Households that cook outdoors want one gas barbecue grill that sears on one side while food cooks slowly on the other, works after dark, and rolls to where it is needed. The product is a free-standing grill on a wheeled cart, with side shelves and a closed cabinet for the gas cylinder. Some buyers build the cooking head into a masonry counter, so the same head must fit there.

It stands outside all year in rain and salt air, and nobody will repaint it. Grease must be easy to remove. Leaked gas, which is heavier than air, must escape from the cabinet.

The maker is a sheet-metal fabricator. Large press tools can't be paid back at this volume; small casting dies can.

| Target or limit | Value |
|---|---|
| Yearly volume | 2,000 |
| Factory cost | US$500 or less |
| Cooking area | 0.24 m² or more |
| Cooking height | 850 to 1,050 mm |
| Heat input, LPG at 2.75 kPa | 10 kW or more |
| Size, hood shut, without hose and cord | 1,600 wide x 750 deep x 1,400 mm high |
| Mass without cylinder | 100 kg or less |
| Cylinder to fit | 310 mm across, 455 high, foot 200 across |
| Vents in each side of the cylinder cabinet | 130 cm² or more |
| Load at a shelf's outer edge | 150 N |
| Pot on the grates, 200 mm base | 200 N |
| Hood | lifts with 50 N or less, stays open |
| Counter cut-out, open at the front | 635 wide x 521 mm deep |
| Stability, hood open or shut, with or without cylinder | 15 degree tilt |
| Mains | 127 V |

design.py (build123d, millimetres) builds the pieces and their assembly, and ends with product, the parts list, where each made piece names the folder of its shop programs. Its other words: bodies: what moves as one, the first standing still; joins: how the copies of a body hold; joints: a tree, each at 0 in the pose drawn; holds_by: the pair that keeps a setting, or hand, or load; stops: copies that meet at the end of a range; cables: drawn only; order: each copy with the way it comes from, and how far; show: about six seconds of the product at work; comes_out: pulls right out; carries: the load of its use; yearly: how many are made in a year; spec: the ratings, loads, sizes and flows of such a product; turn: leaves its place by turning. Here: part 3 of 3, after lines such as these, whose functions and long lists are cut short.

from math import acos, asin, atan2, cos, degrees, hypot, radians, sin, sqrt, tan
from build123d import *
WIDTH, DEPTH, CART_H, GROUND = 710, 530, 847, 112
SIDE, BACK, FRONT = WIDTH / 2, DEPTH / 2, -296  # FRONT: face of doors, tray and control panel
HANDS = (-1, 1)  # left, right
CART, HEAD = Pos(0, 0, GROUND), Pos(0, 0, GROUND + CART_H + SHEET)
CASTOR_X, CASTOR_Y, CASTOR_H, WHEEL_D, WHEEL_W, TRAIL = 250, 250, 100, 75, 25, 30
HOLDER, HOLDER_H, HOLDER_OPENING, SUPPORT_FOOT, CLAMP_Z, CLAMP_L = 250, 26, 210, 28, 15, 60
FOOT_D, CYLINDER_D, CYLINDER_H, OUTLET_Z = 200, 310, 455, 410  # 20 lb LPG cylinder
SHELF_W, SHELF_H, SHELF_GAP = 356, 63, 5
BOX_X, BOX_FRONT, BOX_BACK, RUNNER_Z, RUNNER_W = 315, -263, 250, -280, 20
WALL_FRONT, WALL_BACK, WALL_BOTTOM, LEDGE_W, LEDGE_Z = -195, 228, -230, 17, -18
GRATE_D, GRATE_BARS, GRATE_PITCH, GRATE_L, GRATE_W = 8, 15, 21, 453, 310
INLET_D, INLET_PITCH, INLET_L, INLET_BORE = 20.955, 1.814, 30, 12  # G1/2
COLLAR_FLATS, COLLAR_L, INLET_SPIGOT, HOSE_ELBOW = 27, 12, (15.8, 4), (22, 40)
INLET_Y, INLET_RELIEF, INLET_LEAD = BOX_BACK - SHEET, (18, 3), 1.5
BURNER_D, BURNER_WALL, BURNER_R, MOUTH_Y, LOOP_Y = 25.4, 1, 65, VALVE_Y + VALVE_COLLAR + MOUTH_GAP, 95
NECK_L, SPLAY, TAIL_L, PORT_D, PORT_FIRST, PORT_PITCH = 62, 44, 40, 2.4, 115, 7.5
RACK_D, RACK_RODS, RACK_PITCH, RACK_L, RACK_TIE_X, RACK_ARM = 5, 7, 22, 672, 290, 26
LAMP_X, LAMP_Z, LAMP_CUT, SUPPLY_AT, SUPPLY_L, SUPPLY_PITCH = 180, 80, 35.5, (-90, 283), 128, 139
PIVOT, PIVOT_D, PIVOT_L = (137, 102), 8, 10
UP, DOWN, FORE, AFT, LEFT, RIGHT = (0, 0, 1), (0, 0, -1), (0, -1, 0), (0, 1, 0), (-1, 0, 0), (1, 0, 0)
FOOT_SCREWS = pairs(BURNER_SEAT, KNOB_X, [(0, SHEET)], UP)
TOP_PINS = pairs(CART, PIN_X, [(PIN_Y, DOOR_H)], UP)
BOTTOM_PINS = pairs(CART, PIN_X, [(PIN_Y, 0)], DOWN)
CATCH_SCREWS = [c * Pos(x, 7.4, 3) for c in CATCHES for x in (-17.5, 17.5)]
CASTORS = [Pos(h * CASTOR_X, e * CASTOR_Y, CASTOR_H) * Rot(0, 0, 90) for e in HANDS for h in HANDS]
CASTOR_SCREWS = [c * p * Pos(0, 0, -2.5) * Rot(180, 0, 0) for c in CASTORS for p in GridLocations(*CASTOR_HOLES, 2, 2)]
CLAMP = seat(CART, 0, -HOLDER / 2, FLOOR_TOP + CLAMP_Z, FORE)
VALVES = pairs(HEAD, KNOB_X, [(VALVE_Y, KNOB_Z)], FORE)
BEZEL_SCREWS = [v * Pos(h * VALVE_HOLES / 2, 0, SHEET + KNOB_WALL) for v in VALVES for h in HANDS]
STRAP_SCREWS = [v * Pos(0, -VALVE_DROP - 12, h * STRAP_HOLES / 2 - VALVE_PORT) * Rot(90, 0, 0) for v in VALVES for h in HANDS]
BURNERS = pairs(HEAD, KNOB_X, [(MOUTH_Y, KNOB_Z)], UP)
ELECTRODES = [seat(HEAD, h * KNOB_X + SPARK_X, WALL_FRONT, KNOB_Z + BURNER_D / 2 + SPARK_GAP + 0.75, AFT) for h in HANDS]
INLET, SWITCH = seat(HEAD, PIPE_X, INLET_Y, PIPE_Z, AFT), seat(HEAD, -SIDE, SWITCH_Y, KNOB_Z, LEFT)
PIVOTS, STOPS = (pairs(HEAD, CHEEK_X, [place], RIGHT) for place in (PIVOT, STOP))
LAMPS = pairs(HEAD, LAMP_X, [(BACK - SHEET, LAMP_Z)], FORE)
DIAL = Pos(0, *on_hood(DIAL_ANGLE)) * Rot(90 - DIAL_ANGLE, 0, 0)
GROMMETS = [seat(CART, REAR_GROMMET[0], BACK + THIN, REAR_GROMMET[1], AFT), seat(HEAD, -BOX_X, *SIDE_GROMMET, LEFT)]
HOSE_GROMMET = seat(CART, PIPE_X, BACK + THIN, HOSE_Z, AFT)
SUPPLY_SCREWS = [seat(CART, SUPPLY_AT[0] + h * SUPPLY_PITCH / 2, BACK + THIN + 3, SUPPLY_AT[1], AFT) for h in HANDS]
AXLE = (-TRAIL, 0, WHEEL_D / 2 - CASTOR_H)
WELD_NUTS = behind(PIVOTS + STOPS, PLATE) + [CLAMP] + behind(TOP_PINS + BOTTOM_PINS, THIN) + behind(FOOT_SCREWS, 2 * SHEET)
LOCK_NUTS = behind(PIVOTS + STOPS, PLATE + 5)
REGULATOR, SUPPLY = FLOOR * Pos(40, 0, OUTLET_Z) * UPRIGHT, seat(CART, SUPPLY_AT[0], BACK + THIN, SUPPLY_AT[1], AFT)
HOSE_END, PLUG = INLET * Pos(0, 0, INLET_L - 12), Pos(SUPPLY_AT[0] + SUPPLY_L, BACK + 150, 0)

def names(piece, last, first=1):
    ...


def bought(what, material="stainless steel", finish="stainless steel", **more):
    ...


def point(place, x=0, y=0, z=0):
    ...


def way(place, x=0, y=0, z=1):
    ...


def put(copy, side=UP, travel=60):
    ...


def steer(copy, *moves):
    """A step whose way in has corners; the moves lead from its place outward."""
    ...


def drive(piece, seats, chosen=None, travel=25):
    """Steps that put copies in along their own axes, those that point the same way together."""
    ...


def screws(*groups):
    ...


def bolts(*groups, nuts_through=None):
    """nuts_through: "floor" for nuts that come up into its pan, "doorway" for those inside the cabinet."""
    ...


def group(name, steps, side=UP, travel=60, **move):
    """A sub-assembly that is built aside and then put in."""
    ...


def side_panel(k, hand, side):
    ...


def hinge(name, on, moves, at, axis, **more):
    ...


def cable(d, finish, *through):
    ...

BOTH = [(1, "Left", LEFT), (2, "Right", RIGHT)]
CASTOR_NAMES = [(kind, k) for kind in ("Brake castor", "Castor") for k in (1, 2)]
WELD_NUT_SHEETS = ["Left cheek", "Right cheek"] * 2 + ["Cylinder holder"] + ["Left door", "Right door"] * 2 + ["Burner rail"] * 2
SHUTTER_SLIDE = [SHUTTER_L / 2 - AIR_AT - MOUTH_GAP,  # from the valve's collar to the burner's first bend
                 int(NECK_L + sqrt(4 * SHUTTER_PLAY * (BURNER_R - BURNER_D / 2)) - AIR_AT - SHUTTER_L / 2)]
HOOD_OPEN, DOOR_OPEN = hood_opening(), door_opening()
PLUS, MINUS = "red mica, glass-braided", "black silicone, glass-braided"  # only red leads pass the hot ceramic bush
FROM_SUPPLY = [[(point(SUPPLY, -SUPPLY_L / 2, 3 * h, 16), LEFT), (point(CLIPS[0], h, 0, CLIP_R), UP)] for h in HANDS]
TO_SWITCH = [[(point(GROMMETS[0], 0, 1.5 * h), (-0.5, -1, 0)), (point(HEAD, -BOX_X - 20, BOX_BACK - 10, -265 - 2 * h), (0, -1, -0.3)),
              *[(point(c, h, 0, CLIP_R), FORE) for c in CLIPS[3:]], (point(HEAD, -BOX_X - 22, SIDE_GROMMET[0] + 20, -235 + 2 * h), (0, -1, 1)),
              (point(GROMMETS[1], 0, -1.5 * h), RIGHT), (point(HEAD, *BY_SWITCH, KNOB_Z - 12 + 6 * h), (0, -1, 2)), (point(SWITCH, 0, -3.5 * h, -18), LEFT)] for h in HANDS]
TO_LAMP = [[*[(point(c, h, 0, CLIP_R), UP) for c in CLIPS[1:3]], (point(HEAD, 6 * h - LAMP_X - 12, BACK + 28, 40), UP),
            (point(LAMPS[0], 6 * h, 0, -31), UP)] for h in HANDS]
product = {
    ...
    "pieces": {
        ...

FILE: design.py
        "Hose grommet": bought("rubber grommet for a 40 mm hole, 40 x 32, 1 to 1.2 mm panel", "rubber EPDM", "black rubber", grams=7, flexible=True),
        "Bumper": bought("push-in silicone bumper 12 x 5 for a 6 mm hole", "silicone", "black rubber", grams=1),
    },

    "bodies": {
        "frame": ["Floor-1"],
        "hood": ["Hood skin-1", *names("Hood end", 2), "Left handle bracket-1", "Right handle bracket-1", "Hood handle-1", "Thermometer-1",
                 "Thermometer glass-1", "Thermometer nut-1", *names("Bracket screw", 12, 9), *names("Mica washer", 4), *names("Set screw", 4, 3)],
        **{f"{hand} door": [f"{hand} door-1", f"Door strike-{k}", f"Door bar-{k}", *names("Door post", 2 * k, 2 * k - 1),
                            *names("Handle screw", 2 * k, 2 * k - 1), f"Door pivot-{k}", f"Door pivot-{k + 2}", f"Weld nut-{k + 5}", f"Weld nut-{k + 7}"]
           for k, hand, _ in BOTH},
        **{f"plug {k}": [f"Valve plug-{k}"] for k in (1, 2)},
        **{f"knob {k}": [f"Valve spindle-{k}", f"Knob-{k}", f"Set screw-{k}"] for k in (1, 2)},
        **{f"shutter {k}": [f"Air shutter-{k}", f"Shutter screw-{k}"] for k in (1, 2)},
        "clamp": ["Clamp screw-1"],
        "tray": ["Drip tray-1", *names("Tray end", 2), "Tray front-1"],
        "rocker": ["Switch rocker-1"],
        **{f"{kind} {part} {k}": [f"{kind} {part}-{k}"] for kind, k in CASTOR_NAMES for part in ("fork", "wheel")},
        **{f"pedal {k}": [f"Brake castor pedal-{k}"] for k in (1, 2)},
    },
    "joins": [
        # spot, projection and cross-wire welds
        *[[rail, "Floor-1", "weld"] for rail in names("Castor rail", 2)],
        *[[f"Door strike-{k}", f"{hand} door-1", "weld"] for k, hand, _ in BOTH],
        *[[bar, tie, "weld"] for k in (1, 2) for bar in names("Grate bar", k * GRATE_BARS, (k - 1) * GRATE_BARS + 1) for tie in names("Grate tie", 2 * k, 2 * k - 1)],
        *[[rod, tie, "weld"] for rod in names("Rack rod", RACK_RODS) for tie in names("Rack tie", 3)],
        *[[nut, f"{sheet}-1", "weld"] for nut, sheet in zip(names("Weld nut", 11), WELD_NUT_SHEETS)], ["Heat shield-1", "Firebox front-1", "weld"],
        *[[stud, f"{hand} firebox side-1", "weld"] for k, hand, _ in BOTH for stud in names("Rim stud", 3 * k, 3 * k - 2)],
        # TIG welds: gas-tight on tube, grease-tight round the firebox and the tray, stitched elsewhere
        *[[a, b, "weld"] for k, hand, _ in BOTH for a, b in (
            *[(f"{hand} {piece}-1", f"Firebox {wall}-1") for piece in ("firebox side", "grease baffle") for wall in ("front", "back")],
            (f"{hand} grease baffle-1", f"{hand} firebox side-1"), (f"{hand} grease baffle-1", "Burner rail-1"), (f"Tray end-{k}", "Drip tray-1"),
            (f"{hand} panel end-1", "Control panel-1"), (f"{hand} cheek-1", "Lower hood back-1"),
            (f"Hood end-{k}", "Hood skin-1"), (f"Burner cap-{k}", f"Burner-{k}"), (f"Burner foot-{k}", f"Burner-{k}"))],
        ["Manifold cap-1", "Manifold-1", "weld"], ["Gas inlet-1", "Manifold-1", "weld"], ["Tray front-1", "Tray end-1", "weld"],
        # Clinched, clamped, snapped and laid in
        *[[nut, f"Castor rail-{k // 4 % 2 + 1}", "press"] for k, nut in enumerate(names("Clinch nut M6", 16))],
        *[join for k in (1, 2) for join in (
            [f"Valve strap-{k}", "Manifold-1", "clamp"],
            [f"Bumper-{k}", "Control panel-1", "snap"], [f"Lamp housing-{k}", "Lower hood back-1", "snap"],
            [f"Lamp bulb-{k}", f"Lamp housing-{k}", "press"])],  # the socket's springs grip the bulb's pins
        ["Light switch-1", "Left panel end-1", "snap"], ["Hose grommet-1", "Lower rear panel-1", "snap"],
        *[[grommet, f"{sheet}-1", "snap"] for grommet, sheet in zip(("Grommet-1", "Ceramic bush-1"), ("Upper rear panel", "Left firebox side"))],
        ["Bush ring-1", "Ceramic bush-1", "snap"],
        *[[plate, rail, "rests"] for plate in names("Heat plate", 2) for rail in names("Heat rail", 2)],
        *[[tie, f"Firebox {wall}-1", "rests"] for tie, wall in zip(names("Grate tie", 4), ("front", "back") * 2)],
        *[[rod, bracket, "rests"] for rod in names("Rack rod", RACK_RODS) for bracket in names("Rack bracket", 2)],
    ],
    "joints": [
        # Open, the hood leans past its balance against the stop screws
        hinge("hood", "frame", "hood", point(HEAD, 0, *PIVOT), LEFT, range=[0, HOOD_OPEN]),
        *[hinge(f"{hand} door", "frame", f"{hand} door", point(TOP_PINS[k - 1]), [0, 0, side[0]], range=[0, DOOR_OPEN],
                holds_by=[f"Magnetic catch-{k}", f"Door strike-{k}"]) for k, hand, side in BOTH],
        # Off at 0, High at 90, Low at 210. The knob springs out again once past Off, and only High's port is drawn
        *[hinge(f"valve {k}", "frame", f"plug {k}", point(v), FORE, range=[0, 210], after={f"push {k}": 3}) for k, v in enumerate(VALVES, 1)],
        *[{"name": f"push {k}", "type": "slide", "on": f"plug {k}", "moves": f"knob {k}", "at": point(v), "axis": AFT, "range": [0, 3]}
          for k, v in enumerate(VALVES, 1)],
        # A shutter is set with its burner lifted out: one screw at the foot frees the burner, which slides back off its valve
        *[{"name": f"air {k}", "type": "turn-slide", "on": "frame", "moves": f"shutter {k}", "at": point(b), "axis": AFT,
           "range": {"slide": SHUTTER_SLIDE, "turn": [-180, 180]}, "holds_by": [f"Shutter screw-{k}", f"Burner-{k}"]} for k, b in enumerate(BURNERS, 1)],
        {"name": "clamp", "type": "screw", "on": "frame", "moves": "clamp", "at": point(CLAMP), "axis": FORE, "pitch": 1,
         "range": [0, 360 * ((HOLDER - FOOT_D) / 2 + 5)], "comes_out": True},
        {"name": "tray", "type": "slide", "on": "frame", "moves": "tray", "at": point(HEAD, 0, 0, RUNNER_Z), "axis": FORE,
         "range": [0, INLET_Y - FRONT], "comes_out": True},
        hinge("light", "frame", "rocker", point(SWITCH), way(SWITCH, 1, 0, 0), range=[0, 15]),
        *[joint for (kind, k), c in zip(CASTOR_NAMES, CASTORS) for joint in (
            hinge(f"{kind} swivel {k}", "frame", f"{kind} fork {k}", point(c), UP),
            hinge(f"{kind} roll {k}", f"{kind} fork {k}", f"{kind} wheel {k}", point(c, *AXLE), RIGHT))],
        *[hinge(f"brake {k}", f"Brake castor fork {k}", f"pedal {k}", point(c, *AXLE), RIGHT, range=[0, 15]) for k, c in enumerate(CASTORS[:2], 1)],
    ],
    "stops": [
        {"joint": "hood", "at": 0, "between": ["Hood skin-1", "Bumper-1"]},
        {"joint": "hood", "at": HOOD_OPEN, "between": ["Hood end-1", "Hood screw-3"]},
        *[{"joint": f"{hand} door", "at": 0, "between": [f"Door strike-{k}", f"Magnetic catch-{k}"]} for k, hand, _ in BOTH],
        *[{"joint": f"{hand} door", "at": DOOR_OPEN, "between": [f"{hand} door-1", f"{hand} side panel-1"]} for _, hand, _ in BOTH],
        {"joint": "tray", "at": 0, "between": ["Tray end-2", "Rear plate-1"]},
    ],
    "cables": [
        cable(15, "black rubber", (point(REGULATOR, 0, 0, 112), RIGHT), (point(HOSE_GROMMET), (0, 1, 1)),
              (point(HOSE_END, 0, HOSE_ELBOW[1], HOSE_ELBOW[0]), UP)),  # gas hose
        cable(7.4, "black pvc", (point(SUPPLY, SUPPLY_L / 2, 0, 16), RIGHT), (point(PLUG, 0, -120, 280), DOWN),
              (point(PLUG, 0, -33, 8), AFT)),  # mains cord, its 1.8 m drawn short
        cable(2, PLUS, *FROM_SUPPLY[0], (point(GROMMETS[0], 8, 20, 12), UP), *TO_SWITCH[0]),
        cable(2, PLUS, *[(at, [-v for v in heading]) for at, heading in TO_SWITCH[1][::-1]], (point(GROMMETS[0], 12, -20, 12), UP), *TO_LAMP[0]),
        cable(2, MINUS, *FROM_SUPPLY[1], *TO_LAMP[1]),
        *[cable(2, lead, (point(LAMPS[0], 6 * h, 0, -31), (1, 0, h)), (point(HEAD, 0, BACK + 25, LAMP_Z + 15 * h), RIGHT), (point(LAMPS[1], 6 * h, 0, -31), (1, 0, -h)))
          for h, lead in zip(HANDS, (PLUS, MINUS))],
        *[cable(3, "white silicone", (point(v, 7, 18, -28), RIGHT), (point(e, 0, 0, -33), AFT)) for v, e in zip(VALVES, ELECTRODES)],  # spark leads
    ],
    "order": [
        put("Floor-1"),
        *[step for k in (1, 2) for step in group(f"castor rail {k}", [
            put(f"Castor rail-{k}"), put([n for j, n in enumerate(names("Clinch nut M6", 16)) if j // 4 % 2 + 1 == k])], DOWN)],
        *[put([f"{kind} {part}-{k}" for part in ("plate", "fork", "wheel", "pedal")[:3 + (kind != "Castor")]], DOWN) for kind, k in CASTOR_NAMES],
        *drive("Castor screw", CASTOR_SCREWS, travel=CASTOR_H),
        *group("holder", [put("Cylinder holder-1"), put("Weld nut-5", FORE), put("Holder support-1", RIGHT), put("Holder support-2", LEFT), *bolts("holder")]),
        *bolts("support"),
        *side_panel(*BOTH[0]),
        *group("top rail", [put("Top rail-1"), put(names("Magnetic catch", 2), DOWN), *drive("Catch screw", CATCH_SCREWS)], RIGHT),
        *group("partition", [put("Partition-1"), put(names("Cable clip", 5, 4)), *bolts("partition clips")], RIGHT),
        *side_panel(*BOTH[1]), *bolts("floor front", nuts_through="floor"), *bolts("rail", "partition front", nuts_through="doorway"),
        *group("lower rear", [
            put("Lower rear panel-1"), put("Power supply-1", AFT), *drive("Supply screw", SUPPLY_SCREWS), put(names("Flange nut M4", 2), FORE),
            put("Cable clip-1", AFT), *bolts("lower clip"), put("Hose grommet-1", AFT)], AFT),
        *bolts("floor rear", nuts_through="floor"), *bolts("partition rear", "rear lower", nuts_through="doorway"), put("Mains plug-1"),
        *group("cylinder", [put("Gas cylinder-1"), put("Regulator-1", RIGHT)], path=[[0, 0, HOLDER_H + 5], [0, -DEPTH, 0]]),
        put("Clamp screw-1", FORE, 35), put(names("Door washer", 2)),
        *[step for k, hand, _ in BOTH for step in group(f"{hand} door", [
            put(f"{hand} door-1"), put([f"Door strike-{k}", f"Weld nut-{k + 5}", f"Weld nut-{k + 7}"], AFT),
            *group(f"{hand} door handle", [put(f"Door post-{2 * k - 1}"), put(f"Door bar-{k}"), put(f"Door post-{2 * k}")], FORE),
            put(names("Handle screw", 2 * k, 2 * k - 1), AFT)], FORE)],
        *drive("Door pivot", TOP_PINS + BOTTOM_PINS),
        *group("head", [
            put("Firebox front-1"), put("Heat shield-1", FORE), *[put(f"{hand} grease baffle-1", side) for _, hand, side in BOTH],
            *group("burner rail", [put("Burner rail-1"), put(names("Weld nut", 11, 10), DOWN)], AFT, 150), put("Firebox back-1", AFT),
            *[put(f"{hand} firebox side-1", side) for _, hand, side in BOTH], put(names("Rim stud", 6)),
            put("Ceramic bush-1", LEFT), put("Bush ring-1", RIGHT),
            put(names("Spark electrode", 2), AFT), put(names("Electrode nut", 2), FORE),
            put("Heat rail-1", AFT), put("Heat rail-2", FORE), *screws("front rail", "rear rail"),
            *group("controls", [
                put("Manifold-1"), put("Manifold cap-1", LEFT), put("Gas inlet-1", AFT),
                *[put([f"Valve {part}-{k}" for part in ("body", "plug", "spindle", "gasket")]) for k in (1, 2)],
                put(names("Valve strap", 2), DOWN), *drive("Strap screw", STRAP_SCREWS), put(names("Gas jet", 2), AFT),
                *group("panel", [put("Control panel-1"), *[put(f"{hand} panel end-1", side) for _, hand, side in BOTH]], FORE, 100),
                put(names("Bezel", 2), FORE), *drive("Bezel screw", BEZEL_SCREWS), put(names("Knob", 2), FORE), put(names("Set screw", 2), DOWN),
                put(["Light switch-1", "Switch rocker-1"], LEFT), put(names("Bumper", 2))], FORE, 600),
            *screws("deck", "panel end"), put("Rear plate-1", AFT), *screws("rear plate"), put("Inlet nut-1", AFT)], UP, 320),
        *screws("rim"),
        *group("upper rear", [put("Upper rear panel-1"), put("Grommet-1", AFT), put(names("Cable clip", 3, 2), AFT), *bolts("upper clips")], AFT),
        *screws("rear upper"), put("Hose end-1", AFT),
        # The burners go in last, with their shutters on, the way they come out for cleaning
        *[step for k in (1, 2) for step in group(f"burner {k}", [
            put(f"Burner-{k}"), put(f"Burner cap-{k}"), put(f"Burner foot-{k}", DOWN), put(f"Air shutter-{k}", FORE), put(f"Shutter screw-{k}", RIGHT, 10)],
            path=[[0, WALL_FRONT - MOUTH_Y + 4, 0], [0, 0, 250]])],
        *drive("Foot screw", FOOT_SCREWS), put(names("Heat plate", 2), UP, 150),
        *[step for k in (1, 2) for step in group(f"grate {k}", [
            put(f"Grate tie-{2 * k - 1}"), put(names("Grate bar", k * GRATE_BARS, (k - 1) * GRATE_BARS + 1)), put(f"Grate tie-{2 * k}", DOWN)])],
        *group("lower hood", [put("Lower hood back-1"), *[put(f"{hand} cheek-1", side) for _, hand, side in BOTH],
                              *drive("Weld nut", WELD_NUTS[:4]), *drive("Hood screw", PIVOTS + STOPS, STOPS), *drive("Lock nut", LOCK_NUTS, LOCK_NUTS[2:])]),
        put(names("Flange nut M4", 8, 3), UP, 25), put("Rack bracket-1", RIGHT), put("Rack bracket-2", LEFT), *screws("rack"),
        *[put([f"Lamp {part}-{k}" for part in ("housing", "bulb", "lens")], FORE) for k in (1, 2)], put("Lamp cover-1", AFT), *bolts("lamp cover"),
        *group("rack", [put("Rack tie-1"), put(names("Rack rod", RACK_RODS)), put(names("Rack tie", 3, 2), DOWN)], path=[[0, 0, 20], [0, -300, 0]]),
        *group("hood", [
            put("Hood skin-1"), *[put(f"Hood end-{k}", side) for k, _, side in BOTH],
            put(names("Mica washer", 4), FORE), *group("hood handle", [put("Hood handle-1"), *[put(f"{hand} handle bracket-1", side) for _, hand, side in BOTH]], FORE),
            put(names("Bracket screw", 12, 9), AFT), put(names("Set screw", 4, 3), DOWN, 15), put(["Thermometer-1", "Thermometer glass-1"], way(DIAL), 80),
            put("Thermometer nut-1", way(DIAL, z=-1), 80), put("Pivot bush-1", RIGHT), put("Pivot bush-2", LEFT)], UP, 300),
        *drive("Hood screw", PIVOTS + STOPS, PIVOTS),
        *[steer(f"Lock nut-{k}", [-40 * side[0], 0, 0], [0, -70, 0], [0, 0, 150], [0, 105, 10], [0, 0, 100]) for k, _, side in BOTH],
        *[steer(f"Shelf-{k}", [0, 0, SHELF_H + 5], [100 * side[0], 0, 0]) for k, _, side in BOTH], *bolts("shelf"),
        *group("tray", [put("Drip tray-1"), put("Tray end-1", FORE), put("Tray end-2", AFT), put("Tray front-1")], FORE, 560),
    ],
    "show": [
        {"move": {"hood": HOOD_OPEN, "Left door": 115, "Right door": 115}, "seconds": 1.5},
        {"move": {"push 1": 3, "push 2": 3, "light": 15}, "seconds": 0.4},
        {"move": {"valve 1": 90, "valve 2": 90}, "seconds": 0.8},
        {"light": True, "seconds": 0.8},
        {"move": {"Left door": 0, "Right door": 0}, "seconds": 0.8},
        {"move": {"tray": 280}, "seconds": 0.8},
        {"move": {"tray": 0, "hood": 0}, "seconds": 1.2},
    ],
    "carries": [{"on": ["Shelf-1"], "newtons": 150}, {"on": ["Shelf-2"], "newtons": 150}, {"on": names("Grate bar", 2 * GRATE_BARS), "newtons": 200}],

    "spec": {
        "size": [1432, None, 1262], "volts": 127, "watts": 20, "mates": [["Gas inlet-1", "G1/2"]],
        "loads": [{"on": "Shelf-2", "newtons": 150, "way": DOWN, "at": point(HEAD, SIDE + SHELF_W)}],  # the shelf's rating, at its outer edge
        # One figure a piece: a burner is this hot at its ports, while fresh gas and air keep its mouth cool
        "hot": {"Burner rail-1": 250, **{f"{piece}-{k}": heat for piece, heat in (("Burner", 450), ("Burner cap", 450), ("Burner foot", 300)) for k in (1, 2)}},
        "flows": [{"of": "LPG gas", "bar": 0.0275, "in": point(INLET, 0, 0, INLET_L - 3), "out": point(b, 0, NECK_L - 10),
                   "open": {f"valve {k}": 90}, "shut": {f"valve {k}": 0}, "bore": 1.2} for k, b in enumerate(BURNERS, 1)],
    },
}
